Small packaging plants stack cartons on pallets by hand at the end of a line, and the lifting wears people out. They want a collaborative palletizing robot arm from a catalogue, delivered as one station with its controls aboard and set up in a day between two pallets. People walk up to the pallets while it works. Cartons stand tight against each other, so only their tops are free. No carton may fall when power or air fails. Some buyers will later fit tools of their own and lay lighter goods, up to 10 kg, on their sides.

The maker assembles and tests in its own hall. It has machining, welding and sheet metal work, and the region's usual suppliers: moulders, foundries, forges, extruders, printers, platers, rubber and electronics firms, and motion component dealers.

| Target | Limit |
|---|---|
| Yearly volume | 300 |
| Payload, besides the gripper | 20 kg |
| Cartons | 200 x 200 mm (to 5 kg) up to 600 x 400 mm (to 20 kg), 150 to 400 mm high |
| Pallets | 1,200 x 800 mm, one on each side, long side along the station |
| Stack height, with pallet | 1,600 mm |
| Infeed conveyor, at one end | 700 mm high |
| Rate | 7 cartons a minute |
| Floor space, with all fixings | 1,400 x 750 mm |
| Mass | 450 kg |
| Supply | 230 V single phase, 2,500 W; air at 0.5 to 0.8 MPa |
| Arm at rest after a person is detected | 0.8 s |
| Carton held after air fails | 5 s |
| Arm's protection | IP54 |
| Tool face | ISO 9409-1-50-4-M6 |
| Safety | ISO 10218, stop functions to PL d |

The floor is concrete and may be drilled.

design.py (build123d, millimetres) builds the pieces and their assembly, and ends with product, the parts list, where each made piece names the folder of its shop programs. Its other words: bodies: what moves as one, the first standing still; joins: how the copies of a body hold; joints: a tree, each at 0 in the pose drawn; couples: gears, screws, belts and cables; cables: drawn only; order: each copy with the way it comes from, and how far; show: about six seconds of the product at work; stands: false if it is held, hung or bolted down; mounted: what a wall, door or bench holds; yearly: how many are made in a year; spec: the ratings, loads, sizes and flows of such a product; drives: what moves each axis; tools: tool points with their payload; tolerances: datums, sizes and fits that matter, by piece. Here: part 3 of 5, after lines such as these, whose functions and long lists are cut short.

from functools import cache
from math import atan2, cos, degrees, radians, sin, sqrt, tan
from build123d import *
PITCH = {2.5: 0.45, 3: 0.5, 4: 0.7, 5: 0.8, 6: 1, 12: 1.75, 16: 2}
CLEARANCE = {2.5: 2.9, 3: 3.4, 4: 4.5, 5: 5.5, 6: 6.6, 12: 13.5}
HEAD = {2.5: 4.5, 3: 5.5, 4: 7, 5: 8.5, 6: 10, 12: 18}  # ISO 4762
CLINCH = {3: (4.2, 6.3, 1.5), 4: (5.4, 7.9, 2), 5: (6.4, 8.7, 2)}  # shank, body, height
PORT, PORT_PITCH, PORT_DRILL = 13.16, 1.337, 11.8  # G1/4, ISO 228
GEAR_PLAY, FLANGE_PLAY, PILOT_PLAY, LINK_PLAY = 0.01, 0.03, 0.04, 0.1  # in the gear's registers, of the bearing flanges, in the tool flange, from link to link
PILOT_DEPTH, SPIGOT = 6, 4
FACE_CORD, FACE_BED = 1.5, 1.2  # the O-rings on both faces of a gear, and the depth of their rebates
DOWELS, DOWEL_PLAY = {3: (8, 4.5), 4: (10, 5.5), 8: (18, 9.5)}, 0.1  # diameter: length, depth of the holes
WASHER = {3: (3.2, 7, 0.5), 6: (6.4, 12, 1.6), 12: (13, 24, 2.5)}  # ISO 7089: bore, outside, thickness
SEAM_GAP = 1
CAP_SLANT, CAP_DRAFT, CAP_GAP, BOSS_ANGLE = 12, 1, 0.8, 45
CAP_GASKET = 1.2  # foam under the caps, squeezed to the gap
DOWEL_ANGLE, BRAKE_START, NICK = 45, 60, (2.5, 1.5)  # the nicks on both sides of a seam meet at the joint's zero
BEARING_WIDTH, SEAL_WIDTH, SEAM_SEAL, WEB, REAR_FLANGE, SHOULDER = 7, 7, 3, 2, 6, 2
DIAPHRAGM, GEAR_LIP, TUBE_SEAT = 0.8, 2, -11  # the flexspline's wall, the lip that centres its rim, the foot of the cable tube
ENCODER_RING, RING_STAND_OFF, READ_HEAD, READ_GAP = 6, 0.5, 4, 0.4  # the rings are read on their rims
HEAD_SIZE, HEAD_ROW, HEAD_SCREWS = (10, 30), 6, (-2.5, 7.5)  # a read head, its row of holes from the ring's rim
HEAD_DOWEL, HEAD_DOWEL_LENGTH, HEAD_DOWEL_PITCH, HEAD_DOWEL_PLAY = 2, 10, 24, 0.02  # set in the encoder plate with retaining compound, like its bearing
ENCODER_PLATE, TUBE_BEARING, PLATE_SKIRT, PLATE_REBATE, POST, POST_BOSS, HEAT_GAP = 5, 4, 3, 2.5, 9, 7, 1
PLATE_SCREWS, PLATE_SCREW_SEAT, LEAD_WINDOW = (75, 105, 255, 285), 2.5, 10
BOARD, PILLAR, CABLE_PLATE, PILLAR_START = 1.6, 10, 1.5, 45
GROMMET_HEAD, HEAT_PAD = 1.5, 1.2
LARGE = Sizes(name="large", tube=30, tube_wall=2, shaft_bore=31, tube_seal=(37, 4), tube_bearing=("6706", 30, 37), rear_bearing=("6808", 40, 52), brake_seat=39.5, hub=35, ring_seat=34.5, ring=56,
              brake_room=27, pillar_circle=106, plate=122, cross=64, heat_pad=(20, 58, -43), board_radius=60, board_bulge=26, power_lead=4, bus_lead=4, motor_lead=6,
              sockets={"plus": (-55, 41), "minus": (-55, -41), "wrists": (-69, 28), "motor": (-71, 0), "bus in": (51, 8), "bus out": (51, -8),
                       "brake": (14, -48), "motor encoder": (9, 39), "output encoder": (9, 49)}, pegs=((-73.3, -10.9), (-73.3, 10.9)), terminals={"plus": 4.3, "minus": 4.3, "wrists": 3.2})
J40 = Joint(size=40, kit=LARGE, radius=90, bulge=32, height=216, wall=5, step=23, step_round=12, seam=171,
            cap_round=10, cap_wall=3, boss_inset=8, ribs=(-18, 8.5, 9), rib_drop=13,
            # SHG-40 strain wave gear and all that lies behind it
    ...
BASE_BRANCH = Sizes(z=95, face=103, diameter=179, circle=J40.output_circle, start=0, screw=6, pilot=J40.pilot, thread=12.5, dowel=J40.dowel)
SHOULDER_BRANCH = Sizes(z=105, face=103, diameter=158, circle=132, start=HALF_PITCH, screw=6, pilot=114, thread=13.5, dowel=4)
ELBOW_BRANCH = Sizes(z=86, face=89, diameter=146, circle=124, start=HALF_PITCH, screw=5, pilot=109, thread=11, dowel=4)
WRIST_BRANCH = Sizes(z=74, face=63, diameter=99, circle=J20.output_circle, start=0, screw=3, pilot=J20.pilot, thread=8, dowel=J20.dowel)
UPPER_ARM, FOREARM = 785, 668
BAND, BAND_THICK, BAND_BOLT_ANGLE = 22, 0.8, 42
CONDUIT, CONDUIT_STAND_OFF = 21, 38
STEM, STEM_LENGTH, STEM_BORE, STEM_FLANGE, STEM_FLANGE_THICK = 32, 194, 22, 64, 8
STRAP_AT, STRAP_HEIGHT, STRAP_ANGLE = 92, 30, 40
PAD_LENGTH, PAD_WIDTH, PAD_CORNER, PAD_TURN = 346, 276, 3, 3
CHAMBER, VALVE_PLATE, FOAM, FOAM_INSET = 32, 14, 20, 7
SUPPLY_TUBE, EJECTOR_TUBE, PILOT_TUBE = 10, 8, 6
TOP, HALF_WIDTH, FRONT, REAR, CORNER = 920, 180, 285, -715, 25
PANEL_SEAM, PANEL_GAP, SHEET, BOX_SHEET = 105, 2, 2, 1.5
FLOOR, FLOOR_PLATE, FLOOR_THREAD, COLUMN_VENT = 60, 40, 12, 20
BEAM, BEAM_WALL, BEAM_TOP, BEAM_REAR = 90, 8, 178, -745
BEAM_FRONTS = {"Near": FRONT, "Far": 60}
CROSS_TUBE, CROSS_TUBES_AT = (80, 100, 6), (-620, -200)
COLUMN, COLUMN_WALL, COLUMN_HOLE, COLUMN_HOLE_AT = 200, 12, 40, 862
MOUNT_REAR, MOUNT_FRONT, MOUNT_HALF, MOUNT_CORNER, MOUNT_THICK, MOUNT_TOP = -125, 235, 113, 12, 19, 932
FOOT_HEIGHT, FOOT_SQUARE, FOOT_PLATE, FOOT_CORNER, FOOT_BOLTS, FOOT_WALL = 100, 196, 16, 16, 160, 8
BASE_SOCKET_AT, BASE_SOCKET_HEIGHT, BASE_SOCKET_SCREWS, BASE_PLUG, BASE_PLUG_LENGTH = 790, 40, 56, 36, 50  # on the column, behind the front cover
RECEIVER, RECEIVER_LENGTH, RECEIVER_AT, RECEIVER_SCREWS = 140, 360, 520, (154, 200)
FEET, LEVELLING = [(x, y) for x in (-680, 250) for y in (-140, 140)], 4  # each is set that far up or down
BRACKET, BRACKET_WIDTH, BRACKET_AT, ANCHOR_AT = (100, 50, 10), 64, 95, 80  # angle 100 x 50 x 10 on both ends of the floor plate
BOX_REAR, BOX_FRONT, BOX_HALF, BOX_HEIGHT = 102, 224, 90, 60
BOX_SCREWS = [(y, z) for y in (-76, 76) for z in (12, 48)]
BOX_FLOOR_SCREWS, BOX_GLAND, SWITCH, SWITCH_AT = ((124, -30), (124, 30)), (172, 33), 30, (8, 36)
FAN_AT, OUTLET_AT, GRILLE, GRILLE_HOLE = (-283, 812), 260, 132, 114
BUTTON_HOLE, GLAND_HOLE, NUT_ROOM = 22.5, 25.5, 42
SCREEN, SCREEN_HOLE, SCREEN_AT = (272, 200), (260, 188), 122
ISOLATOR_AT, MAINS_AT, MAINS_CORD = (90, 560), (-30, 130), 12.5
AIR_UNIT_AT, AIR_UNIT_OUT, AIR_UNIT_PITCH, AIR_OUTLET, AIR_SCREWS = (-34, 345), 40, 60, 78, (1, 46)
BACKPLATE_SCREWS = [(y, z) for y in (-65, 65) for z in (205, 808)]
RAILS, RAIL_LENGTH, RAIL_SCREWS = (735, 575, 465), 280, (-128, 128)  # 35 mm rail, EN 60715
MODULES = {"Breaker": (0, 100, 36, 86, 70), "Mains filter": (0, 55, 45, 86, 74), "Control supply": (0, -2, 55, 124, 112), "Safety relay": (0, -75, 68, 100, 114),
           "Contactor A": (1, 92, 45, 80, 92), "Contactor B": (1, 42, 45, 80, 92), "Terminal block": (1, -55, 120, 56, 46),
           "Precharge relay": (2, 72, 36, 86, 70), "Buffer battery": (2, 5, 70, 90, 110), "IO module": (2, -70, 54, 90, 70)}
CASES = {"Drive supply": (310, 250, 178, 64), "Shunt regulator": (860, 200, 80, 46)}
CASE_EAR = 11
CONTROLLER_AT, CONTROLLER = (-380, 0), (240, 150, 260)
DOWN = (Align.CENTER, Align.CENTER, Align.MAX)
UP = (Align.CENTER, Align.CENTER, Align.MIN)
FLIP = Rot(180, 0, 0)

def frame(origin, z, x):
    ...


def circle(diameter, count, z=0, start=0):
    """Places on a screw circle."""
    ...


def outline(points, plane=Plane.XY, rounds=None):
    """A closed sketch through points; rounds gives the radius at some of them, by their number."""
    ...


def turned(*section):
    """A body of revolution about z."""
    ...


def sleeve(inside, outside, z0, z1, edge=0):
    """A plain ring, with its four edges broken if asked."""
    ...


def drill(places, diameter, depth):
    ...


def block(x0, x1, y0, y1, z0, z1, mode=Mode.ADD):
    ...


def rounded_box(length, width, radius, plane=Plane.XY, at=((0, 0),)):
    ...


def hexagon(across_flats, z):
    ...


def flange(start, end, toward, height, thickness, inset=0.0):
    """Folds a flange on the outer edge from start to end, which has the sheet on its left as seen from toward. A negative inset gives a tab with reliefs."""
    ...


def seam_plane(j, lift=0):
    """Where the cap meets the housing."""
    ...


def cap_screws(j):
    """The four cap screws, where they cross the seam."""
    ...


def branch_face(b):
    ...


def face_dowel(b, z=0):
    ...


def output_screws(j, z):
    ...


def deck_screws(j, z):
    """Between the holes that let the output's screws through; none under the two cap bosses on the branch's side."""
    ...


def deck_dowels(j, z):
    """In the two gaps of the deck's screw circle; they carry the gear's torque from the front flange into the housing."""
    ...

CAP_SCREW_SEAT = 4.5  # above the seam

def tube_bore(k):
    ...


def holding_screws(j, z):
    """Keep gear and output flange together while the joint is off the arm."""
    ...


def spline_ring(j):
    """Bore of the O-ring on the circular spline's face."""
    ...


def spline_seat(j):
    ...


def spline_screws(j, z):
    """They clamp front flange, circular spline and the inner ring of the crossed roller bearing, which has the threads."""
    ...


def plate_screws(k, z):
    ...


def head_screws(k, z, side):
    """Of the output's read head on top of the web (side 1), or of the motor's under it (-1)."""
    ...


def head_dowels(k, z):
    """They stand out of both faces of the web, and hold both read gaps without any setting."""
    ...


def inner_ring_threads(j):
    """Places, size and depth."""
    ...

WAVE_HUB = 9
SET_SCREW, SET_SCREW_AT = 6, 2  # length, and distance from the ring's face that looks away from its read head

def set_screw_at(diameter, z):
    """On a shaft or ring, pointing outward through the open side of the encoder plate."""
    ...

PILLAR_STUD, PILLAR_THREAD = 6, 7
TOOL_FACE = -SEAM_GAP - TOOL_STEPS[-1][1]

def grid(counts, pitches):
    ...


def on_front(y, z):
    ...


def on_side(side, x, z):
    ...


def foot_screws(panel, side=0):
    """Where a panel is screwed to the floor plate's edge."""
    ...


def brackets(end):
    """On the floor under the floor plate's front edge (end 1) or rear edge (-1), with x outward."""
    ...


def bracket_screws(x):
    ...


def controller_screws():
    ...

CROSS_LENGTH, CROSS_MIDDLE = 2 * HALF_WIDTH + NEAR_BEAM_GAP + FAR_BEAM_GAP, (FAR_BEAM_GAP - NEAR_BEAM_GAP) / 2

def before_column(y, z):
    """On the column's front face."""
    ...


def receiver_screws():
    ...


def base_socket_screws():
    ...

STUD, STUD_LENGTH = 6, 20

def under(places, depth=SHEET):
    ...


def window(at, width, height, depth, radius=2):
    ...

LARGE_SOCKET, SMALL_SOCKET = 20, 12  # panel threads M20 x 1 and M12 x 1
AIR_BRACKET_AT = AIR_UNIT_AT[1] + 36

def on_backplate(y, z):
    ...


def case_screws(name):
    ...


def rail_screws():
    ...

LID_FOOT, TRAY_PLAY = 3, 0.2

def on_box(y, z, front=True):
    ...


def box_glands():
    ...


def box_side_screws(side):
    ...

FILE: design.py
def make_valve_box_lid():
    spots = [(BOX_REAR, -BOX_HALF, BOX_HEIGHT), (BOX_REAR, BOX_HALF, BOX_HEIGHT), (BOX_FRONT, BOX_HALF, BOX_HEIGHT), (BOX_FRONT, -BOX_HALF, BOX_HEIGHT)]
    with BuildPart() as part:
        block(BOX_REAR, BOX_FRONT, -BOX_HALF, BOX_HALF, BOX_HEIGHT - BOX_SHEET, BOX_HEIGHT)
        for a, b in zip(spots, spots[1:] + spots[:1]):
            flange(a, b, (0, 0, -1), BOX_HEIGHT - LID_FOOT, BOX_SHEET, 2 * BOX_SHEET + 0.2)
        drill([on_box(*at) for at in BOX_SCREWS] + box_side_screws(-1) + box_side_screws(1), CLEARANCE[3], BOX_SHEET)
        drill(box_glands(), GLAND_HOLE, BOX_SHEET)
        window(on_box(*SWITCH_AT), SWITCH + 0.2, SWITCH + 0.2, BOX_SHEET, 1)
    return part.part


VALVE_PORTS = ((-14, 17, SUPPLY_TUBE), (14, 12, EJECTOR_TUBE), (14, 24, PILOT_TUBE))  # supply, ejector, blow-off


def make_solenoid_valve():
    with BuildPart() as part:
        block(-13, 13, -38, 38, 0, 4)
        block(-13, 13, -24, 24, 4, 30)
        block(-11, 11, -23, 23, 30, 52)
        for y, z, tube in VALVE_PORTS:
            drill([frame((13, y, z), (1, 0, 0), (0, 1, 0))], tube, 12)
        drill([Pos(0, y, 4) for _, y in BOX_FLOOR_SCREWS], CLEARANCE[4], 4)
    return part.part


def make_vacuum_switch():
    with BuildPart() as part:
        extrude(rounded_box(SWITCH + 3, SWITCH + 3, 2), 24)
        extrude(rounded_box(SWITCH - 0.2, SWITCH - 0.2, 1), -18)
        barbs(SWITCH / 2 + 0.1, 12, BOX_SHEET)
        block(-12, 12, -6, 12, 23.5, 24, Mode.SUBTRACT)
        with Locations(*[(x, -11, 24) for x in (-8, 0, 8)]):
            Box(6, 3.5, 1.6)
    return part.part


def make_switch_display():
    with BuildPart() as part:
        block(-12, 12, -6, 12, 23.5, 24.3)
    return part.part


# ================================================================ bought panel parts: z = 0 on the panel's outer face
def threaded(diameter, length, *head):
    """A body of revolution with a thread behind the panel."""
    return turned((0, -length), (diameter, -length, 0.5), (diameter, 0), *head)


def lock_nut(thread, across_flats, height=5):
    with BuildPart() as part:
        extrude(hexagon(across_flats, 0), height)
        drill([Pos(0, 0, height)], thread, height)
    return part.part


BUTTON_BACK, LAMP_BASE = 36, 18
LOCK_NUTS = {12: (1, 15), 20: (1, 24), 22: (1.5, 27), 25: (1.5, 30)}  # thread: pitch, across flats


def make_lamp_base():
    with BuildPart() as part:
        add(threaded(22, 16, (50, 0), (50, LAMP_BASE, 1), (0, LAMP_BASE)))
        drill(circle(52, 16, LAMP_BASE), 4, LAMP_BASE - 3)  # flutes
    return part.part


def make_lamp_dome():
    with BuildPart() as part:
        with Locations((0, 0, LAMP_BASE - 4)):
            Sphere(23)
        split(bisect_by=Plane.XY.offset(LAMP_BASE))
    return part.part


def push_button():
    return threaded(22, BUTTON_BACK, (26, 0), (26, 2, 1), (19, 2), (19, 4, 1), (0, 4))


def make_stop_button():
    return threaded(22, BUTTON_BACK, (30, 0), (30, 12), (20, 12), (20, 20), (40, 20), (40, 30, 4), (0, 32))


def make_isolator():
    with BuildPart() as part:
        add(threaded(22, 50, (56, 0), (56, 8, 2), (36, 8), (36, 16), (0, 16)))
        block(-5, 5, -22, 22, 16, 32)
    return part.part


def make_large_socket():
    with BuildPart() as part:
        add(threaded(LARGE_SOCKET, 14, (24, 0), (24, 6), (20, 6), (20, 22), (24, 22, 0.5), (24, 36, 1), (15, 36), (15, 26), (0, 26)))
    return part.part


def make_small_socket():
    return threaded(SMALL_SOCKET, 12, (16, 0), (16, 3), (12, 3), (12, 12, 0.5), (8, 12), (8, 5), (0, 5))


GLAND_OUT = 24


def make_gland():
    with BuildPart() as part:
        add(threaded(25, 11, (30, 0), (30, GLAND_OUT - 4), (26, GLAND_OUT), (0, GLAND_OUT)))
        extrude(hexagon(32, 0), 6)
        drill([Pos(0, 0, GLAND_OUT)], MAINS_CORD, GLAND_OUT + 11)
    return part.part


ELBOW_OUT = 26


def make_elbow_gland():
    """Leads the conduit away along +x."""
    with BuildPart() as part:
        add(threaded(25, 11, (30, 0), (30, ELBOW_OUT + 15, 8), (0, ELBOW_OUT + 15)))
        extrude(hexagon(32, 0), 6)
        with Locations(Pos(0, 0, ELBOW_OUT) * Rot(0, 90, 0)):
            add(turned((0, 0), (28, 0), (28, 24), (31, 24), (31, 42, 2), (0, 42)))
        drill([Pos(0, 0, ELBOW_OUT + 10)], 19, ELBOW_OUT + 21)
        drill([Pos(42, 0, ELBOW_OUT) * Rot(0, 90, 0)], CONDUIT + 0.4, 42)
    return part.part


def barbs(half, length, depth):
    """Two sprung catches that hook behind a panel of that thickness."""
    for side in (-1, 1):
        points = [(side * (half - 0.4), -depth), (side * (half + 0.6), -depth), (side * (half - 0.4), -depth - 5)]
        extrude(outline(points, Plane.XZ), length / 2, both=True)
        block(side * (half - 5), side * (half - 1.8), -length / 2 - 2, length / 2 + 2, -depth - 12, 0, Mode.SUBTRACT)


def filter_grille(fan):
    with BuildPart() as part:
        extrude(rounded_box(GRILLE, GRILLE, 4), 10)
        extrude(rounded_box(GRILLE_HOLE - 0.4, GRILLE_HOLE - 0.4, 3), -12)
        barbs(GRILLE_HOLE / 2, 30, SHEET)
        for _, y in grid((1, 13), (0, 8.5)):
            extrude(outline([(y - 4, 10), (y + 1.5, 10), (y + 6.5, 4), (y + 1, 4)], Plane.YZ), GRILLE / 2 - 10, both=True, mode=Mode.SUBTRACT)
        block(-50, 50, -52, 52, -12, 4.5, Mode.SUBTRACT)
        block(GRILLE / 2 - 20, GRILLE / 2 - 4, 2 - GRILLE / 2, 14 - GRILLE / 2, 6, 12.5)  # the catch that opens it for the filter mat
        if fan:
            with Locations((0, 0, -12)):
                Box(104, 110, 28, align=DOWN)
                Cylinder(49, 28, align=DOWN, mode=Mode.SUBTRACT)
                Cylinder(20, 28, align=DOWN)
            with Locations(*[at * Rot(35, 0, 0) for at in circle(68, 7, -26)]):
                Box(33, 22, 1.5)
    return part.part


def make_touch_screen():
    with BuildPart() as part:
        extrude(rounded_box(*SCREEN, 5), 6)
        extrude(rounded_box(SCREEN_HOLE[0] - 0.4, SCREEN_HOLE[1] - 0.4, 3), -36)
        barbs(SCREEN_HOLE[0] / 2, 60, SHEET)
        window(Pos(0, 0, 6), SCREEN[0] - 44, SCREEN[1] - 50, 1)
    return part.part


def make_base_socket():  # its leads leave at the side
    with BuildPart() as part:
        add(turned((0, 0), (BASE_PLUG + 8, 0), (BASE_PLUG + 8, BASE_SOCKET_HEIGHT, 1), (BASE_PLUG - 6, BASE_SOCKET_HEIGHT, 1), (BASE_PLUG - 6, BASE_SOCKET_HEIGHT - 14), (0, BASE_SOCKET_HEIGHT - 14)))
        extrude(rounded_box(20, BASE_SOCKET_SCREWS + 12, 6), 3)
        drill(circle(BASE_SOCKET_SCREWS, 2, 3, 90), CLEARANCE[4], 3)
    return part.part


def make_base_plug():
    return turned((0, -14), (BASE_PLUG - 6.2, -14, 1), (BASE_PLUG - 6.2, 0), (BASE_PLUG, 0, 0.5), (BASE_PLUG, 24, 1), (26, 30), (22, BASE_PLUG_LENGTH, 1), (0, BASE_PLUG_LENGTH))


RECEIVER_OUT, RECEIVER_PORT = RECEIVER / 2 + 8, 22  # its axis from the column; the fittings' height


def make_air_receiver():  # with the non-return valve below and the pressure switch above
    half, end = RECEIVER_LENGTH / 2, RECEIVER_LENGTH / 2 + RECEIVER_PORT
    with BuildPart() as part:
        with Locations(Pos(0, 0, RECEIVER_OUT) * Rot(-90, 0, 0)):
            tank = Cylinder(RECEIVER / 2, RECEIVER_LENGTH)
            fillet(tank.edges().filter_by(GeomType.CIRCLE), RECEIVER / 4)
            Cylinder(11, 2 * end)
            with Locations((-26, 0, half - 1)):
                Cylinder(12, 40, align=UP)
        for _, y in grid((1, 2), RECEIVER_SCREWS):
            block(-RECEIVER_SCREWS[0] / 2 - 8, RECEIVER_SCREWS[0] / 2 + 8, y - 15, y + 15, 0, 3)
            block(-35, 35, y - 15, y + 15, 3, 20)
        drill([Pos(*at, 3) for at in grid((2, 2), RECEIVER_SCREWS)], CLEARANCE[6], 3)
        drill([frame((0, side * end, RECEIVER_OUT), (0, side, 0), (1, 0, 0)) for side in (-1, 1)], SUPPLY_TUBE, 16)
    return part.part


def make_conduit_ring():
    return sleeve(CONDUIT, CONDUIT + 2 * BAND_THICK, -4, 4)


# The air unit: z up, x out of the panel, origin on the filter's port axis
SIGHT_ANGLE = -40  # of the slots in the bowl guards


def make_air_unit_body():
    with BuildPart() as part:
        for y, low in ((0, -104), (AIR_UNIT_PITCH, -104)):
            extrude(rounded_box(44, 52, 8, Plane.XY.offset(-22), [(0, y)]), 44)
            with Locations((0, y, 0)):
                add(turned((0, low), (28, low), (40, low + 10), (40, -22), (0, -22)))
            extrude(rounded_box(6, 56, 2.9, Plane(frame((0, y, -62), (cos(radians(SIGHT_ANGLE)), sin(radians(SIGHT_ANGLE)), 0), (-sin(radians(SIGHT_ANGLE)), cos(radians(SIGHT_ANGLE)), 0))).offset(18)), 4, mode=Mode.SUBTRACT)
        block(-16, 16, 0, AIR_UNIT_PITCH, -16, 16)
        block(-AIR_UNIT_OUT, -20, 40, 80, 14, 17)
        block(-AIR_UNIT_OUT, -AIR_UNIT_OUT + 3, 27, 88, 14, AIR_BRACKET_AT - AIR_UNIT_AT[1] + 8)
        drill([frame((-AIR_UNIT_OUT + 3, y - AIR_UNIT_AT[0], AIR_BRACKET_AT - AIR_UNIT_AT[1]), (1, 0, 0), (0, 1, 0)) for y in AIR_SCREWS], CLEARANCE[5], 3)
        drill([frame((0, -26, 0), (0, -1, 0), (1, 0, 0))], PORT, 11)
        drill([frame((0, AIR_UNIT_PITCH + 26, 0), (0, 1, 0), (1, 0, 0))], SUPPLY_TUBE, 16)
    return part.part


def make_regulator_knob():
    with BuildPart() as part:
        extrude(rounded_box(44, 48, 8, Plane.XY.offset(22)), 7)
        add(turned((0, 22), (43, 22), (43, 29), (34, 44), (34, 50), (32, 86, 3), (0, 86)))
        drill(circle(35, 8, 86), 5, 32)  # flutes
    return part.part


def make_bowl_latch():
    with BuildPart() as part:
        block(20, 25, -7, 7, -44, -22)
        with Locations(*[(25, 0, z) for z in (-40, -36, -32)]):
            Box(1.5, 14, 1.5, mode=Mode.SUBTRACT)
    return part.part


def make_oil_dome():
    return turned((0, 22), (18, 22), (18, 44, 3), (0, 44))


def make_drain():
    return turned((0, -122), (9, -122), (16, -112), (16, -104), (0, -104))


def make_air_unit_face():
    with BuildPart() as part:
        block(22, 26, -17, 17, -22, 22)
    return part.part


def make_air_gauge():
    return sleeve(0, 22, 0, 2)


def make_slide_valve():
    """Along z from the filter's port."""
    return turned((7, -10), (PORT, -10), (PORT, 0), (20, 0), (20, 8), (30, 8, 1), (30, 16, 1), (25, 18), (25, 32), (30, 34, 1), (30, 42, 1), (18, 42), (18, 54), (PORT, 54), (PORT, 43), (7, 43))


SUPPLY_ELBOW = 24


def make_supply_elbow():
    with BuildPart() as part:
        add(turned((0, -10), (PORT, -10), (PORT, 0), (19, 0), (19, SUPPLY_ELBOW + 10, 5), (0, SUPPLY_ELBOW + 10)))
        with Locations(Pos(0, 0, SUPPLY_ELBOW) * Rot(0, 90, 0)):
            add(turned((0, 0), (18, 0), (18, 16), (21, 16), (21, 30, 1), (0, 30)))
        drill([Pos(0, 0, SUPPLY_ELBOW)], 7, SUPPLY_ELBOW + 10)
        drill([Pos(30, 0, SUPPLY_ELBOW) * Rot(0, 90, 0)], 12, 30)
    return part.part


def make_air_bulkhead():
    """An elbow through the panel; its port looks toward -x."""
    with BuildPart() as part:
        add(threaded(LARGE_SOCKET, 18, (24, 0), (24, 5), (18, 5), (18, AIR_UNIT_OUT + 9, 4), (0, AIR_UNIT_OUT + 9)))
        with Locations(Pos(0, 0, AIR_UNIT_OUT) * Rot(0, -90, 0)):
            Cylinder(8, 16, align=UP)
        drill([Pos(0, 0, AIR_UNIT_OUT)], SUPPLY_TUBE, AIR_UNIT_OUT + 18)
        drill([Pos(-16, 0, AIR_UNIT_OUT) * Rot(0, -90, 0)], SUPPLY_TUBE, 16)
    return part.part


# ================================================================ controls
RAIL_HEIGHT = 7.5


def make_rail():
    """EN 60715, 35 x 7.5."""
    half = [(13.5, 0), (13.5, RAIL_HEIGHT - 1), (17.5, RAIL_HEIGHT - 1), (17.5, RAIL_HEIGHT), (12.5, RAIL_HEIGHT), (12.5, 1)]
    with BuildPart() as part:
        extrude(outline(half + [(-y, z) for y, z in half[::-1]], Plane.YZ), RAIL_LENGTH / 2, both=True)
        drill([Pos(x, 0, 1) for x in RAIL_SCREWS], CLEARANCE[4], 1)
    return part.part

def rail_module(name):
    _, _, width, height, depth = MODULES[name]
    nose = min(height - 16, 45)
    with BuildPart() as part:
        block(-width / 2, width / 2, -height / 2, height / 2, RAIL_HEIGHT, depth - 12)
        block(-width / 2, width / 2, -nose / 2, nose / 2, depth - 12, depth)
        for side in (-1, 1):
            hook = [(17.6, RAIL_HEIGHT), (17.6, RAIL_HEIGHT - 1), (17, RAIL_HEIGHT - 1), (18.4, 2), (19, 2), (19, RAIL_HEIGHT)]
            extrude(outline([(side * y, z) for y, z in hook], Plane.YZ), width / 2 - 2, both=True)
            drill([Pos(x, side * (height + nose) / 4, depth - 12) for x, _ in grid((max(int(width // 14), 2), 1), (11, 0))], 5, 4)
    return part.part


def finned_case(width, height, depth, screws, hole):
    with BuildPart() as part:
        block(-width / 2, width / 2, -height / 2, height / 2, 0, depth)
        xs, ys = (max(abs(at[k]) for at in screws) + 8 for k in (0, 1))
        block(-xs, xs, -ys, ys, 0, 2)
        drill([Pos(*at, 2) for at in screws], hole, 2)
        for x, _ in grid((9, 1), (width / 11, 0)):
            block(x - 3, x + 3, 12 - height / 2, height / 2 - 12, depth - 4, depth, Mode.SUBTRACT)
    return part.part


def plate_case(name):
    _, width, height, depth = CASES[name]
    return finned_case(width, height, depth, grid((2, 2), (width + 2 * CASE_EAR, height - 30)), CLEARANCE[4])


def make_controller():
    return finned_case(*CONTROLLER, [(x - CONTROLLER_AT[0], y - CONTROLLER_AT[1]) for x, y in controller_screws()], CLEARANCE[6])


# ================================================================ standard parts
def shank(size, length):
    return [(0, -length), (size, -length, 0.1 * size)]


def socket(part_top, size, depth):
    extrude(hexagon({2.5: 2, 3: 2.5, 4: 3, 5: 4, 6: 5, 12: 10}[size], part_top), -depth, mode=Mode.SUBTRACT)


def cap_screw(size, length):
    with BuildPart() as part:
        add(turned(*shank(size, length), (size, 0), (HEAD[size], 0), (HEAD[size], size, 0.1 * size), (0, size)))
        socket(size, size, 0.55 * size)
    return part.part


def washer(size):
    bore, outside, thickness = WASHER[size]
    return sleeve(bore, outside, 0, thickness)


def washer_screw(size, length):
    """With its captive washer, which stands on z = 0."""
    _, outside, thickness = WASHER[size]
    with BuildPart() as part:
        Cylinder(outside / 2, thickness, align=UP)
        with Locations((0, 0, thickness)):
            add(cap_screw(size, length))
    return part.part


def button_screw(size, length):
    head, high, key = {3: (5.7, 1.65, 2.5), 4: (7.6, 2.2, 3), 5: (9.5, 2.75, 4), 6: (10.5, 3.3, 5)}[size]
    with BuildPart() as part:
        add(turned(*shank(size, length), (size, 0), (head, 0), (head, 0.15 * high), (0.9 * head, 0.4 * high), (0.72 * head, 0.72 * high), (0.5 * head, high), (0, high)))
        socket(high, key, 0.6 * high)
    return part.part


def countersunk_screw(size, length):
    head = 2.24 * size
    with BuildPart() as part:
        add(turned(*shank(size, length), (size, (size - head) / 2), (head, 0), (0, 0)))
        socket(0, size - 1, 0.4 * size)
    return part.part


def clinch_nut(size):
    neck, body, height = CLINCH[size]
    return turned((size, -0.9), (neck, -0.9), (neck, 0), (body, 0), (body, height), (size, height))


def set_screw(size, length):
    with BuildPart() as part:
        add(turned(*shank(size, length), (size, 0), (0, 0)))
        extrude(hexagon(1.3, 0), -1.5, mode=Mode.SUBTRACT)
    return part.part


def dowel(diameter, length):
    return turned((0, 0), (diameter, 0, 0.1 * diameter), (diameter, length, 0.1 * diameter), (0, length))


TOOTHED_WASHER = 0.7


def make_toothed_washer():
    with BuildPart() as part:
        add(sleeve(6.4, 11, 0, TOOTHED_WASHER))
        with Locations(*circle(11, 12)):
            Box(2.6, 0.8, 2, mode=Mode.SUBTRACT)
    return part.part


def make_earth_stud():
    """Its ribs, which are not drawn, bite into the sheet; the nut clamps the sheet against its head."""
    return turned((0, -1.3), (9.4, -1.3, 0.5), (9.4, 0), (STUD, 0), (STUD, STUD_LENGTH, 0.6), (0, STUD_LENGTH))


# ================================================================ where everything stands, and in what order
Z_BASE = MOUNT_TOP + FOOT_HEIGHT + SEAM_GAP
NEXT = Pos(0, 0, SEAM_GAP)


def turned_to(at, x):
    """The same origin and z, with x along the given way."""
    return frame(at.position, at.z_axis.direction, x)


AT_1 = frame((0, 0, Z_BASE), (0, 0, 1), (0, 1, 0))
AT_2 = turned_to(AT_1 * branch_face(BASE_BRANCH) * NEXT, (0, 0, 1))
AT_UPPER = AT_2 * branch_face(SHOULDER_BRANCH)
AT_3 = frame(AT_2.position + Vector(0, SHOULDER_BRANCH.z - ELBOW_BRANCH.z, UPPER_ARM), (0, 1, 0), (0, 0, -1))
AT_KNUCKLE = frame(AT_3.position - Vector(0, SEAM_GAP, 0), (0, -1, 0), (1, 0, 0))
AT_FORE = AT_KNUCKLE * branch_face(ELBOW_BRANCH)
AT_4 = frame(AT_KNUCKLE.position + Vector(FOREARM, WRIST_BRANCH.z - ELBOW_BRANCH.z, 0), (0, -1, 0), (-1, 0, 0))
WRIST_STEP = WRIST_BRANCH.face + SEAM_GAP
AT_5 = frame(AT_4.position + Vector(WRIST_BRANCH.z, WRIST_STEP, 0), (-1, 0, 0), (0, -1, 0))
AT_6 = frame(AT_5.position + Vector(WRIST_STEP, 0, -WRIST_BRANCH.z), (0, 0, 1), (-1, 0, 0))
AT_TOOL = AT_6 * Rot(0, 0, 180 + PAD_TURN)
AT_PAD = AT_TOOL * Pos(0, 0, TOOL_FACE - STEM_LENGTH)
AT_PLATE = AT_PAD * Pos(0, 0, -CHAMBER - VALVE_PLATE)
AT_STRAP = AT_PAD * Rot(0, 0, STRAP_ANGLE) * Pos(0, 0, STRAP_AT + 10)
AT_MOUNT = Pos(0, 0, MOUNT_TOP)

pieces, places, bodies, joins, joints, couples, drives, cables = {}, {}, {"frame": []}, [], [], [], [], []
GREY, WHITE, BLACK, YELLOW, BRIGHT = "#a4adb0 paint", "#f4f5f3 paint", "#1d1f22 paint", "#f6c93c paint", "aluminium"
LOCKED = " with thread lock"
CASTING, BAR, STEEL, TUBE_STEEL, PANEL = "aluminium A356", "aluminium 6061-T6", "mild steel S235", "structural steel S355", "steel DC01"  # the castings are heat treated to T6 before they are milled


def put(name, body, *where):
    """Sets copies of a piece on a body, and gives their names."""
    first = len(places.setdefault(name, []))
    places[name] += where
    names = [f"{name}-{first + k + 1}" for k in range(len(where))]
    bodies.setdefault(body, []).extend(names)
    return names


def made(name, material, finish, body, *where):
    pieces[name] = {"folder": name.lower().replace(" ", "_"), "material": material, "finish": finish}
    return put(name, body, *where)


def bought(name, what, body, *where, **more):
    pieces[name] = {"bought": what, **more}
    return put(name, body, *where)


def unit(name, what, material, finish, grams, body, *where, **more):
    return bought(name, what, body, *where, material=material, finish=finish, grams=round(grams, 1), **more)


PLATED = {"Button screw M3x6", "Screw M6x16" + LOCKED}


def screws(size, length, body, where, kind="Screw", lock=""):
    standard = {"Screw": "ISO4762", "Button screw": "ISO7380", "Countersunk screw": "ISO10642"}[kind]
    name = f"{kind} M{size}x{length}{lock}"
    return bought(name, f"{standard} M{size}x{length}", body, *where, **({"finish": "zinc steel"} if name in PLATED else {}))


def thread(male, diameter, pitch, start, end):
    return {"male": male, "d": diameter, "pitch": pitch, "from": list(start), "to": list(end)}


def tapped(where, size, depth):
    return [thread(False, size, PITCH[size], at.position, (at * Pos(0, 0, -depth)).position) for at in where]


def join(how, ones, others):
    joins.extend([a, others[k % len(others)], how] for k, a in enumerate(ones))


def way(at, sign=1):
    return [round(sign * v, 6) for v in at.z_axis.direction]


def step(copies, at, travel, sign=1):
    """The copies come along z of at."""
    return {"put": copies, "from": way(at, sign), "travel": travel}


def halves(copies, at, travel, sign=1):
    """A ring of screws round a tube goes in as two halves, one after the other."""
    return [step(some, at, travel, sign) for some in (copies[:len(copies) // 2], copies[len(copies) // 2:])]


def group(name, steps, at, travel, sign=1):
    return [{"group": name, "steps": steps}, step(["@" + name], at, travel, sign)]


def on(at, where):
    return [at * each for each in where]


# ---------------------------------------------------------------- cables
def lead(diameter, finish, *legs):
    """A cable through legs of (body, frame, corners); each corner is bent at about three diameters, or tighter where room is short."""
    spots = [(body, (at * Pos(*p)).position) for body, at, points in legs for p in points]
    ways = [(b - a).normalized() for (_, a), (_, b) in zip(spots, spots[1:])]
    through = [[spots[0][0], spots[0][1], ways[0]]]
    for k in range(1, len(spots) - 1):
        body, spot = spots[k]
        bend = ways[k - 1].get_angle(ways[k])
        room = min((spot - spots[n][1]).length * (0.95 if n in (0, len(spots) - 1) else 0.48) for n in (k - 1, k + 1))
        back = min(3.2 * diameter * tan(radians(bend / 2)), room)
        through += [[body, spot - ways[k - 1] * back, ways[k - 1]], [body, spot + ways[k] * back, ways[k]]] if back > 2 else [[body, spot, ways[k - 1] + ways[k]]]
    through.append([spots[-1][0], spots[-1][1], ways[-1]])
    cables.append({"d": diameter, "finish": finish, "through": [[body, [round(v, 1) for v in p], [round(v, 3) for v in d.normalized()]] for body, p, d in through]})


def hose(diameter, finish, *stations):
    """A free-hanging hose through (body, point, direction)."""
    cables.append({"d": diameter, "finish": finish, "through": [[body, [round(v, 1) for v in p], [round(v, 3) for v in Vector(d).normalized()]] for body, p, d in stations]})


PLUG_HEIGHT = 6  # of a terminal or a mated signal plug, above the board
TRUNK = {"plus": "red rubber", "minus": "black rubber", "bus": "green rubber"}


def plug(j, kind, end=""):
    """The lugs of the arriving and the leaving core lie on one screw terminal; the bus has a plug for each."""
    return (*j.kit.sockets[kind + end * (kind == "bus")], j.z_board + BOARD + PLUG_HEIGHT)


def above_board(j):
    return j.z_cable_plate + CABLE_PLATE + GROMMET_HEAD + j.kit.bus_lead / 2 + 0.5


def side_of(kind):
    return {"plus": 1, "minus": -1, "bus": 0}[kind]


def lane(j, kind):
    """The trunk's three cables lie side by side in tubes and branches."""
    return side_of(kind) * ((j.kit.power_lead + j.kit.bus_lead) / 2 + 0.3)


def wall_gap(j):
    """The middle of the gap between board and wall."""
    return (j.kit.board_radius + j.radius - j.wall) / 2


def to_board(j, kind, end):
    """Out of the cable tube, over the cable plate, to a plug or terminal."""
    y, reach = lane(j, kind), (j.kit.tube / 2 + 11) * (1 if kind == "bus" else -1)
    return [(0, y, j.z_plate), (0, y, above_board(j)), (reach, 2 * y, above_board(j)), end]


def to_branch(j, b, kind, end):
    """From a plug or terminal over the board, and down beside the sleeve into the branch."""
    (x, y, _), gap, across = end, wall_gap(j), side_of(kind) * (j.kit.tube / 2 + 6)
    over = [(gap, y, above_board(j) - 1)] if kind == "bus" else [(x + 4, across, above_board(j)), (j.kit.cross / 2, across, above_board(j)), (gap - 1, across / 2, j.z_board + PLUG_HEIGHT + 4)]
    return [end, *over, (gap, lane(j, kind), j.z_plate), (gap, lane(j, kind), b.z), (b.face - 9, lane(j, kind), b.z)]


def joint_leads(j, at, body):
    """Motor, brake and encoders to the joint's board. The motor's plug hangs under the board, in the bulge."""
    k, gap, window_, slot = j.kit, wall_gap(j), j.kit.plate / 2 - LEAD_WINDOW, j.z_stack_top + j.winding / 2 + 1
    x, y = k.sockets["motor"]
    lead(k.motor_lead, "orange rubber", (body, at, [(-j.rear_pilot / 2 + 1, 0, slot), (x, y, slot), (x, y, j.z_board - 10)]))
    between, head = j.z_plate + ENCODER_PLATE + POST / 2, (k.ring / 2 + HEAD_ROW, HEAD_SIZE[1] / 2)

    def over_edge(name, side):
        x, y, z = plug(j, name)
        return [(x / 2, side * gap, between), (x, side * gap, z + 5), (x, y, z)]

    lead(2, "black rubber", (body, at, [(0, -j.brake / 2, j.z_brake + 4), (0, -window_ - 2, j.z_brake + 10), (0, -window_ - 2, between), *over_edge("brake", -1)]))
    lead(2, "grey rubber", (body, at, [(*head, j.z_plate - READ_HEAD / 2), (0, window_, j.z_plate - READ_HEAD + 1), (0, window_, between), *over_edge("motor encoder", 1)]))
    lead(2, "grey rubber", (body, at, [(*head, j.z_plate + ENCODER_PLATE + READ_HEAD / 2), (k.cross / 2 - 4, k.cross / 2 - 3, between), *over_edge("output encoder", 1)]))


# ---------------------------------------------------------------- a joint
def close_cap(j, at, body):
    gasket = made(f"Cap gasket {j.size}", "foam", "black rubber", body, at * seam_plane(j, (CAP_GAP - CAP_GASKET) / 2).location)
    lid = made(f"Cap {j.size}", "PC-ABS V0", GREY, body, at)
    fast = screws(j.small_screw, 12, body, on(at, [each * Pos(0, 0, CAP_SCREW_SEAT) for each in cap_screws(j)]))
    return [step(gasket, at, 90), step(lid, at, 100), step(fast, at, 90)]


def dowels(size, where, body, holder, travel=15):
    """Presses dowels home."""
    length, depth = DOWELS[size]
    pins = bought(f"Dowel {size}", f"ISO2338 {size}x{length}", body, *under(where, depth))
    join("press", pins, [holder])
    return step(pins, where[0], travel)


def clock(b, face, body, holder):
    """The dowel of a screw face."""
    return dowels(b.dowel, on(face, face_dowel(b)), body, holder)


def build_joint(label, j, at, shell, body, output, face, b, holder):
    """All that lies in one housing. body carries the housing, output the flexspline; face is the holder's, which the output is screwed to."""
    k, n, spin, long = j.kit, j.size, label + " rotor", j.height + 25
    output_length, spline_length, deck_length = j.screw_lengths
    up, out = lambda z: at * Pos(0, 0, z), face * NEXT

    def o_ring_on(name, bore, carrier, z):
        return bought(f"{name} {n}", f"ORING {bore:g}x{FACE_CORD:g}", carrier, up(z))

    def grommet_on(carrier, *where):
        return unit(f"Grommet {k.name}", f"cable grommet for a {tube_bore(k):g} mm bore", "rubber EPDM", "black rubber", 2, carrier, *where)

    def bearing(size, z, turning, width=BEARING_WIDTH):
        code, bore, outside = size
        what, grams = f"ball bearing {code}-2Z {bore}x{outside}x{width}", (outside ** 2 - bore ** 2) * width / 230
        return [unit(f"Bearing {code} {ring} ring", what, "bearing steel 100Cr6", "steel", share * grams, carrier, up(z)) for ring, share, carrier in (("inner", 0.35, turning), ("outer", 0.65, body))]

    # The gear on its output flange
    plate = made(f"Output flange {n}", BAR, BRIGHT, output, out)
    tube = made(f"Cable tube {n}", TUBE_STEEL, "chrome", output, at)
    grommets = grommet_on(output, up(TUBE_SEAT - 2) * FLIP, up(j.z_tube_end))
    join("press", tube + grommets, plate + plate + tube)
    gear = f"strain wave reducer SHG-{n}-{j.ratio}-2SH with crossed roller bearing, size {n}, {j.ratio}:1"
    flex = unit(f"Flexspline {n}", gear, "alloy steel 42CrMo4", "steel", 0.08 * j.gear_grams, output, out)
    outer = unit(f"Crossed roller bearing outer {n}", gear, "bearing steel 100Cr6", "blackened steel", 0.33 * j.gear_grams, output, out)
    inner = unit(f"Crossed roller bearing inner {n}", gear, "bearing steel 100Cr6", "steel", 0.3 * j.gear_grams, body, at, threads=tapped(*inner_ring_threads(j)))
    spline = unit(f"Circular spline {n}", gear, "ductile iron", "steel", 0.16 * j.gear_grams, body, at)
    geared = [{"put": plate}, step(tube, at, 30), step(grommets[:1], at, 20, -1), step(o_ring_on("Cup ring", j.relief - 2 * FACE_CORD, output, j.z_gear - FACE_BED / 2), at, long),
              step(flex + outer + inner + spline, at, long), step(screws(3, j.z_ring - j.z_gear + 5, output, on(out, holding_screws(j, j.z_ring)), lock=LOCKED), at, 50)]

    # The rotor: both bearings are pressed on while the shaft stands on its own flange
    shaft, front = made(f"Motor shaft {n}", "alloy steel 42CrMo4", "steel", spin, at), made(f"Front flange {n}", BAR, BRIGHT, body, at)
    wiper = unit(f"Tube seal {k.name}", "radial shaft seal G {}x{}x{} NBR".format(k.tube, *k.tube_seal), "rubber NBR", "black rubber", k.tube / 10, spin, up(j.z_wave - SPIGOT))
    seal = unit(f"Shaft seal {n}", "radial shaft seal {}x{}x{} NBR".format(*j.shaft_seal, SEAL_WIDTH), "rubber NBR", "black rubber", j.shaft_seal[1] / 6, body, up(j.z_seal))
    (front_in, front_out), (rear_in, rear_out) = bearing(j.front_bearing, j.z_bearing, spin), bearing(k.rear_bearing, j.z_sleeve - SPIGOT, spin)
    motor = f"frameless servo motor {j.stator}x{j.stack}, 48 V {j.watts} W, {j.motor_torque[0]} N m rated, {j.motor_torque[1]} N m peak, {j.per_ampere} N m/A"
    magnets = unit(f"Rotor {n}", motor, "steel C45", "steel", j.motor_grams[1], spin, at)
    wave = unit(f"Wave generator {n}", gear, "steel C45", "steel", 0.13 * j.gear_grams, spin, at)
    join("press", wiper + front_in + rear_in, shaft)
    join("press", seal, front)
    join("glue", front_out + magnets, front + shaft)
    turning = [{"put": shaft}, step(wiper, at, 10, -1), *group(f"{label} front flange", [{"put": front}, step(front_in + front_out, at, 30, -1), step(seal, at, 25, -1)], at, long),
               step(magnets, at, long), step(rear_in + rear_out, at, 60), step(wave, at, 20, -1),
               step(screws(j.wave_screw, {4: 16, 2.5: 14}[j.wave_screw], spin, [at * each * FLIP for each in circle(j.wave_circle, 4, j.z_wave - WAVE_HUB)], lock=LOCKED), at, 25, -1)]
    drive = [step(o_ring_on("Spline ring", spline_ring(j), body, j.z_front + FACE_BED / 2), at, long), *group(f"{label} rotor set", turning, at, long),
             step(screws(j.screw, spline_length, body, on(at, spline_screws(j, spline_seat(j))), lock=LOCKED), at, 50)]

    # Housing, rear flange and brake
    coils, case = unit(f"Stator {n}", motor, "electrical steel M270-35A", "copper", j.motor_grams[0], body, at), made(shell, CASTING, GREY, body, at)
    rear, brake = made(f"Rear flange {n}", BAR, BRIGHT, body, at), f"spring-applied brake 24 V, {j.brake_torque} N m, for a hexagon hub {k.hub} H8, closes within 0.05 s"
    ring = unit(f"Seam ring {n}", "thin rotary lip seal {}x{}x{} NBR".format(*j.seam_seal, SEAM_SEAL), "rubber NBR", "black rubber", j.gear / 30, body, at)
    join("glue", coils + rear_out, case + rear)
    join("press", ring, case)
    # At 15 N m (M6) and 1.8 N m (M3) the deck's screws hold 1,370, 1,140 and 180 N m by friction, more than the brakes give; the dowels alone would bear as much again.
    deck = bought(f"Deck screw M{j.deck_screw}x{deck_length}{LOCKED}", f"socket cap screw M{j.deck_screw}x{deck_length}, class 12.9, with captive hardened washer", body, *on(at, deck_screws(j, j.z_deck_top)),
                  material="alloy steel 42CrMo4", finish="blackened steel", threads=[thread(True, j.deck_screw, PITCH[j.deck_screw], (0, 0, 0), (0, 0, WASHER[j.deck_screw][2] - deck_length))])
    pinned = dowels(j.deck_dowel, [at * each * FLIP for each in deck_dowels(j, j.z_deck)], body, *case, j.z_deck + 20)
    drive += [*group(f"{label} housing", [{"put": case}, pinned, step(coils, at, long, -1)], at, long), step(deck, at, 150),
              step(rear, at, 90), step(screws(j.small_screw, 2 * j.small_screw + 4, body, on(at, circle(j.rear_circle, 3, j.z_brake)), lock=LOCKED), at, 80),
              step(unit(f"Brake {n}", brake, "mild steel S235", "blackened steel", 0.9 * j.brake_grams, body, at) + unit(f"Brake disc {n}", brake, "steel C45", "steel", 0.1 * j.brake_grams, spin, at), at, 80),
              step(screws(j.small_screw, {4: 25, 3: 22}[j.small_screw], body, on(at, circle(j.brake_circle, 3, j.z_brake + j.brake_height, BRAKE_START)), lock=LOCKED), at, 80)]

    # Encoders. Both are absolute: the motor's is phased to the magnets on the bench, so that the drive holds the load before it opens the brake. Dowels keep each read gap within 0.15.
    def encoder_ring_on(name, what, carrier, seat, z, screw_at):
        ends = [(set_screw_at(d, screw_at)).position for d in (k.ring, seat)]
        disc = unit(f"{name} encoder ring {k.name}", f"magnetic ring {k.ring} mm on a hub, of {what}", "stainless steel 430", "dark grey plastic", k.ring ** 2 / 60, carrier, up(z), threads=[thread(False, 2.5, PITCH[2.5], *ends)])
        tip = up(z) * set_screw_at(seat + 2 * SET_SCREW, screw_at)
        return [step(disc, at, 60), step(bought(f"Set screw M2.5x{SET_SCREW}{LOCKED}", f"ISO4026 M2.5x{SET_SCREW}", carrier, tip), tip, (k.ring - seat) / 2 + 1)]

    cup, (slow_in, slow_out) = made(f"Encoder plate {k.name}", BAR, BRIGHT, body, up(j.z_plate)), bearing(k.tube_bearing, j.z_plate, output, TUBE_BEARING)
    below = unit(f"Motor encoder head {k.name}", f"read head of single-turn absolute encoder for a {k.ring} mm ring, 3.3 V, serial at 2.5 Mbit/s", "PBT-GF30", "green plastic", 3, body, up(j.z_plate - READ_HEAD))
    above = unit(f"Output encoder head {k.name}", f"read head of multi-turn absolute encoder for a {k.ring} mm ring, 3.3 V, which keeps turns and zero without power", "PBT-GF30", "green plastic", 3, body, up(j.z_plate + ENCODER_PLATE))
    pad = unit("Heat pad" if k is LARGE else "Heat pad small", "thermal gap pad, 3 W/mK, self-adhesive", "silicone", "#8fa6c4 plastic", k.heat_pad[0] * k.heat_pad[1] / 300, body, at * Pos(k.heat_pad[2], 0, j.z_board - HEAT_GAP / 2))
    join("glue", slow_out + pad, cup)
    pins = bought("Head dowel", f"ISO2338 {HEAD_DOWEL}x{HEAD_DOWEL_LENGTH}", body, *on(at, head_dowels(k, j.z_plate + (ENCODER_PLATE - HEAD_DOWEL_LENGTH) / 2)))
    join("press", slow_in, tube)
    join("glue", pins, cup)
    lower = screws(2.5, 8, body, [at * each * FLIP for each in head_screws(k, j.z_plate - READ_HEAD, -1)], lock=LOCKED)
    upper = screws(2.5, 8, body, on(at, head_screws(k, j.z_plate + ENCODER_PLATE + READ_HEAD, 1)), lock=LOCKED)
    carried = [{"put": cup}, step(pins, at, 20), step(slow_in + slow_out, at, 40, -1), step(below, at, 40, -1), step(lower, at, 40, -1), step(above, at, 15), step(upper, at, 20), step(pad, at, 10)]
    drive += [*encoder_ring_on("Motor", "17-bit absolute encoder", spin, k.ring_seat - PILOT_PLAY, j.z_motor_ring, SET_SCREW_AT), *group(f"{label} encoder plate", carried, at, 80),
              step(screws(3, k.brake_room + 8, body, on(at, plate_screws(k, j.z_plate + PLATE_SCREW_SEAT)), lock=LOCKED), at, 70),
              *encoder_ring_on("Output", "20-bit absolute encoder", output, k.tube, j.z_output_ring, ENCODER_RING - SET_SCREW_AT), step(grommets[1:], at, 40)]

    # The joint is tried and zeroed on the bench, and screwed on whole through the holes in its deck; the last one has the tool flange on it from the start.
    fast, sealed = step(screws(j.screw, output_length, output, on(out, output_screws(j, j.z_ring)), lock=LOCKED), at, long), step(ring, at, 25, -1)
    steps = [clock(b, face, output, holder)]
    steps += [*group(f"{label} gear", geared + [sealed], at, 30), fast, *drive] if output == "tool" else [*group(f"{label} module", geared + drive + [sealed], at, 30), fast]

    ends = [thread(True, 3, PITCH[3], (0, 0, 0), (0, 0, -PILLAR_STUD)), thread(False, 3, PITCH[3], (0, 0, PILLAR), (0, 0, PILLAR - PILLAR_THREAD))]
    pillars = unit(f"Pillar {PILLAR}", f"hexagon spacer M3x{PILLAR} male-female", "brass C360", "brass", 2, body, *on(at, circle(k.pillar_circle, 4, j.z_board + BOARD, PILLAR_START)), threads=ends)
    spider, edge = made(f"Cable plate {k.name}", "aluminium 5052-H32", BRIGHT, body, up(j.z_cable_plate)), grommet_on(body, up(j.z_cable_plate + CABLE_PLATE))
    join("press", edge, spider)
    steps += [step(made(f"Drive board {k.name}", "FR4", "green plastic", body, up(j.z_board)), at, 50), step(pillars, at, 40), step(spider, at, 30), step(edge, at, 20),
              step(screws(3, 6, body, on(at, circle(k.pillar_circle, 4, j.z_cable_plate + CABLE_PLATE, PILLAR_START))), at, 30)]
    joint_leads(j, at, body)

    # In base and shoulder the housing is what turns, further out the flexspline; the motor runs the other way to the flexspline.
    housing_turns = j is J40
    parent, child = (output, body) if housing_turns else (body, output)
    axis = {"J1": (0, 0, 1), "J5": (1, 0, 0), "J6": (0, 0, 1)}.get(label, (0, 1, 0))
    joints.append({"name": label, "type": "hinge", "on": parent, "moves": child, "at": up(j.z_gear + j.flex + j.outer_ring / 2).position, "axis": axis, "range": RANGES.get(label, [-360, 360])})
    joints.append({"name": spin, "type": "hinge", "on": body, "moves": spin, "at": up(j.z_stack).position, "axis": axis})
    couples.append({"follows": spin, "drive": label, "ratio": j.ratio if housing_turns else -j.ratio, "between": wave + flex, "unit": True})
    drives.append({"joint": label, "by": coils + magnets, "rated": j.rated, "peak": j.peak, "speed": j.speed, "brake": True})
    return steps + close_cap(j, at, body)


ELBOW_AS_DRAWN, ELBOW_RANGE = 90, 160
RANGES = {"J3": [-ELBOW_RANGE - ELBOW_AS_DRAWN, ELBOW_RANGE - ELBOW_AS_DRAWN]}
ABOVE = Pos()


# ---------------------------------------------------------------- the cabinet
def clinch(size, where, sheet, depth):
    """Clinch nuts on the far side of a sheet, under screws at where."""
    nuts = bought(f"Clinch nut M{size}", f"CLINCH M{size}", "frame", *[at * FLIP for at in under(where, depth)])
    join("press", nuts, sheet)
    return [step([nut], at, 6, -1) for nut, at in zip(nuts, where)]


def panel_part(name, what, material, finish, grams, where, size, length, sheet=SHEET, also=()):
    """Parts that go in from outside, with a lock nut behind the panel."""
    pitch = LOCK_NUTS[size][0]
    copies = unit(name, what, material, finish, grams, "frame", *where, threads=[thread(True, size, pitch, (0, 0, 0), (0, 0, -length))])
    nuts = unit(f"Lock nut M{size}", f"lock nut M{size}x{pitch:g}", "brass C360", "steel", size / 3, "frame", *[at * FLIP for at in under(where, sheet)], threads=[thread(False, size, pitch, (0, 0, 0), (0, 0, 5))])
    return [step(copies + list(also), where[0], length + 5), step(nuts, where[0], length + 2, -1)]


def button(colour, where):
    return panel_part(f"{colour} button", f"{colour.lower()} push button 22 mm, 24 V", "PA6", f"{colour.lower()} plastic", 30, where, 22, BUTTON_BACK)


def gland(where):
    return panel_part("Gland", "cable gland M25", "PA6", "black plastic", 20, where, 25, 11)


def beside_column(copy, at, lift):
    """A nut comes in from the side, over the guide beam."""
    return {"put": [copy], "path": [[0, 0, BEAM_TOP - FLOOR + lift], [0, 4 * at[1], 0]]}


def elbow_gland(at, sheet=SHEET):
    return panel_part("Elbow gland", "conduit elbow gland M25", "PA6", "black plastic", 35, [at], 25, 11, sheet)


def build_frame():
    floor = made("Floor plate", STEEL, YELLOW, "frame", Pos(0, 0, FLOOR - FLOOR_PLATE))
    pieces["Floor plate"]["threads"] = tapped([Pos(*at, FLOOR_PLATE) for at in FEET], 16, FLOOR_PLATE)
    column = made("Column", STEEL, YELLOW, "frame", Pos(0, 0, FLOOR))
    tubes = made("Cross tube", STEEL, YELLOW, "frame", *[Pos(x, CROSS_MIDDLE, FLOOR + CROSS_TUBE[1] / 2) for x in CROSS_TUBES_AT])
    middles = [Pos(0, CROSS_MIDDLE + side * (CROSS_LENGTH + BEAM) / 2, BEAM_TOP - BEAM / 2) for side in (-1, 1)]
    beams = [made(f"{side} guide beam", STEEL, YELLOW, "frame", at)[0] for side, at in zip(BEAM_FRONTS, middles)]
    mount = made("Mounting plate", STEEL, BLACK, "frame", AT_MOUNT)
    join("weld", column + tubes, floor)  # MAG fillet welds
    join("weld", mount, column)  # in short, balanced runs, with the plate clamped under a strongback until it is cold, so that the arm's seat stays flat
    for beam in beams:
        join("weld", tubes, [beam])
    steps = [{"put": floor}, step(column, ABOVE, 30), step(tubes, ABOVE, 30), *(step([beam], on_side(side, 0, 0), 30) for beam, side in zip(beams, (-1, 1))), step(mount, ABOVE, 30)]
    for xs, sign in (((BEAM_REAR, BEAM_REAR), -1), (BEAM_FRONTS.values(), 1)):
        ends = [at * frame((x, 0, 0), (sign, 0, 0), (0, 1, 0)) for at, x in zip(middles, xs)]
        plugs = unit("Beam plug", f"tube end plug {BEAM}x{BEAM}", "HDPE", "#f6c93c plastic", 35, "frame", *ends)
        join("press", plugs, beams)
        steps.append(step(plugs, ends[0], 25))
    feet = unit("Levelling foot", "levelling foot M16, class 8.8, with spanner hexagon", "steel C45", "zinc steel", 300, "frame", *[Pos(*at) for at in FEET], threads=[thread(True, 16, 2, (0, 0, 14), (0, 0, 85))])
    return steps + [step(feet, ABOVE, 70, -1), *(beside_column(nut, at, 30) for nut, at in zip(bought("Nut M16", "ISO4032 M16", "frame", *[Pos(*at, FLOOR) for at in FEET]), FEET))]


def build_anchors():
    steps, wall = [], BRACKET[2]
    for end in (-1, 1):
        seats = [at * screw for at in brackets(end) for screw in bracket_screws(wall)]
        steps += [step(made("Anchor bracket", STEEL, "zinc steel", "frame", *brackets(end)), seats[0], 20), step(bought("Washer M12", "ISO7089 M12", "frame", *seats), seats[0], 20),
                  step(screws(12, 30, "frame", under(seats, -WASHER[12][2])), seats[0], 40)]
    return steps


CONTROLS = {"Breaker": ("circuit breaker 2-pole C16, 230 V", "white plastic", 240), "Mains filter": ("mains filter 230 V 16 A", "steel", 450),
            "Control supply": ("power supply 230 V to 24 V 240 W", "steel", 900), "Safety relay": ("configurable safety controller, PL d, 24 V: 12 safe inputs, absolute encoders read over CAN, 6 safe contacts that open 0.6 s after a stop signal, or within 0.05 s of a fault", "yellow plastic", 480),
            "Precharge relay": ("precharge relay with 22 ohm 50 W resistor, coil 24 V", "dark grey plastic", 180), "Buffer battery": ("buffer battery 24 V 1.3 Ah, sealed lead, with charger and fuse", "dark grey plastic", 1700),
            "IO module": ("fieldbus module, 32 inputs and 32 outputs, 24 V", "grey plastic", 300), "Contactor A": ("DC contactor 48 V 65 A, coil 24 V", "dark grey plastic", 520),
            "Contactor B": ("DC contactor 48 V 65 A, coil 24 V", "dark grey plastic", 520), "Terminal block": ("terminal blocks with earth terminals and fuses, 63 A for 48 V, 6 A and 2 A for 24 V", "grey plastic", 380),
            "Drive supply": ("power supply 230 V to 48 V 3000 W, with fan", "aluminium", 4000), "Shunt regulator": ("shunt regulator 52 V with 300 W braking resistor", "aluminium", 1200)}


def build_controls():
    face, plate = on_backplate(0, 0), made("Backplate", STEEL, "zinc steel", "frame", Pos())
    steps = [step(plate, face, 40), step(screws(6, 12, "frame", [on_backplate(*at) for at in BACKPLATE_SCREWS]), face, 30)]
    rails = unit("Rail", f"mounting rail EN 60715 35x7.5, {RAIL_LENGTH} long", STEEL, "zinc steel", 95, "frame", *[on_backplate(0, z) for z in RAILS])
    steps += [step(rails, face, 20), step(screws(4, 6, "frame", under(rail_screws(), -1), "Button screw"), face, 20)]
    for name, (rail, y, *_) in MODULES.items():
        what, finish, grams = CONTROLS[name]
        module = unit(name, what, "PA6 V0", finish, grams, "frame", on_backplate(y, RAILS[rail]))
        join("snap", module, [rails[rail]])
        steps.append(step(module, face, 20))
    for name, (z, *_) in CASES.items():
        what, finish, grams = CONTROLS[name]
        steps += [step(unit(name, what, "aluminium 5052-H32", finish, grams, "frame", on_backplate(0, z)), face, 20), step(screws(4, 6, "frame", under(case_screws(name), -2), "Button screw"), face, 20)]
    controller = unit("Controller", "robot controller, 24 V 60 W, with CAN master", "aluminium 6063-T6", "dark grey paint", 6500, "frame", Pos(*CONTROLLER_AT, FLOOR))
    return steps + [step(controller, ABOVE, 30), step(screws(6, 12, "frame", [Pos(*at, FLOOR + 2) for at in controller_screws()]), ABOVE, 30)]


def build_front_bay():
    """The arm's cable comes down through the column and out to its socket; below that hangs the air receiver."""
    face, inlet, what = before_column(0, 0), before_column(0, BASE_SOCKET_AT), "keyed and latched hybrid plug and socket, 2 x 70 A and 8 signal poles"
    steps = []
    for name, at, holder in (("Column", before_column(0, COLUMN_HOLE_AT), "Column-1"), ("Plate", AT_MOUNT, "Mounting plate-1")):
        ring = unit(f"{name} grommet", f"slit cable grommet for a {COLUMN_HOLE} mm hole", "rubber EPDM", "black rubber", 10, "frame", at)
        join("snap", ring, [holder])
        steps.append(step(ring, at, 30))
    steps += [step(unit("Base socket", what, "zinc", "dark grey paint", 180, "frame", inlet) + unit("Base plug", what, "zinc", "chrome", 120, "frame", inlet * Pos(0, 0, BASE_SOCKET_HEIGHT)), face, 40),
              step(screws(4, 12, "frame", under(base_socket_screws(), -3)), face, 30)]
    receiver = unit("Air receiver", "air receiver 5 L, 1.1 MPa, with non-return valve at its inlet, pressure switch 24 V and vent cock", STEEL, "#2d5fb0 paint", 3400, "frame", before_column(0, RECEIVER_AT))
    return steps + [step(receiver, face, 40), step(screws(6, 12, "frame", under(receiver_screws(), -3)), face, 160)]


def build_air_unit():
    at = Pos(FRONT + AIR_UNIT_OUT, *AIR_UNIT_AT)
    what, inlet = "filter-regulator and lubricator G1/4, 0.15 to 0.9 MPa, with gauge and bracket", at * frame((0, -26, 0), (0, -1, 0), (0.3, 0, -1))
    port = lambda male, z0, z1: thread(male, PORT, PORT_PITCH, (0, 0, z0), (0, 0, z1))
    parts = unit("Air unit", what, "aluminium A380", "#b5ad9c paint", 480, "frame", at, threads=[thread(False, PORT, PORT_PITCH, (0, -26, 0), (0, -15, 0))])
    parts += unit("Regulator knob", what, "acetal (POM)", "black plastic", 50, "frame", at) + unit("Oil dome", what, "PC", "black plastic", 6, "frame", at * Pos(0, AIR_UNIT_PITCH, 0))
    parts += unit("Drain", what, "acetal (POM)", "black plastic", 3, "frame", at) + unit("Air unit face", what, "ABS", "#2d5fb0 plastic", 6, "frame", at, at * Pos(0, AIR_UNIT_PITCH, 0))
    parts += unit("Bowl latch", what, "acetal (POM)", "black plastic", 2, "frame", at, at * Pos(0, AIR_UNIT_PITCH, 0))
    parts += unit("Air gauge", what, "PC", "white plastic", 2, "frame", at * frame((26, 0, 2), (1, 0, 0), (0, 1, 0)))
    fast = screws(5, 10, "frame", under([on_front(y, AIR_BRACKET_AT) for y in AIR_SCREWS], -3), "Button screw")
    valve = unit("Slide valve", "hand slide valve 3/2 G1/4", BAR, "#1596c8 paint", 60, "frame", inlet, threads=[port(True, 0, -10), port(False, 54, 43)])
    elbow = unit("Supply elbow", "hose elbow G1/4 for 12 mm", "brass CW617N", "chrome", 55, "frame", inlet * Pos(0, 0, 54), threads=[port(True, 0, -10)])
    mouth = inlet * Pos(30, 0, 54 + SUPPLY_ELBOW)
    hose(12, "#e9e2d4 plastic", ("frame", mouth.position, mouth.x_axis.direction), ("frame", (FRONT + 76, -124, 262), (0.35, 0.1, -1)), ("frame", (FRONT + 90, -118, 200), (0.15, 0.1, -1)),
         ("frame", (FRONT + 190, -100, 7), (1, 0.1, 0)), ("frame", (FRONT + 260, -92, 7), (1, 0.1, 0)))
    return [step(parts, on_front(0, 0), 30), step(fast, on_front(0, 0), 12), step(valve, inlet, 20), step(elbow, inlet, 20)]

def earth_point(at, panel):
    stud = unit("Earth stud", f"self-clinching stud with head, HFH M{STUD}x{STUD_LENGTH}", "bolt steel 23MnB4", "zinc steel", 5, "frame", at * FLIP, threads=[thread(True, STUD, PITCH[STUD], (0, 0, SHEET), (0, 0, STUD_LENGTH))])
    washer = unit("Toothed washer", "toothed lock washer DIN 6798 A 6.4", "spring steel", "zinc steel", 0.4, "frame", under([at])[0] * FLIP)
    nut = bought("Nut M6", "ISO4032 M6", "frame", under([at], SHEET + TOOTHED_WASHER)[0] * FLIP)
    join("press", stud, panel)
    return [step(stud, at, 25), step(washer, at, STUD_LENGTH, -1), step(nut, at, STUD_LENGTH, -1)]


def screw_foot(panel, side=0):
    where = foot_screws(panel, side)
    return [step(screws(6, 12, "frame", where, "Button screw"), where[0], 20)]
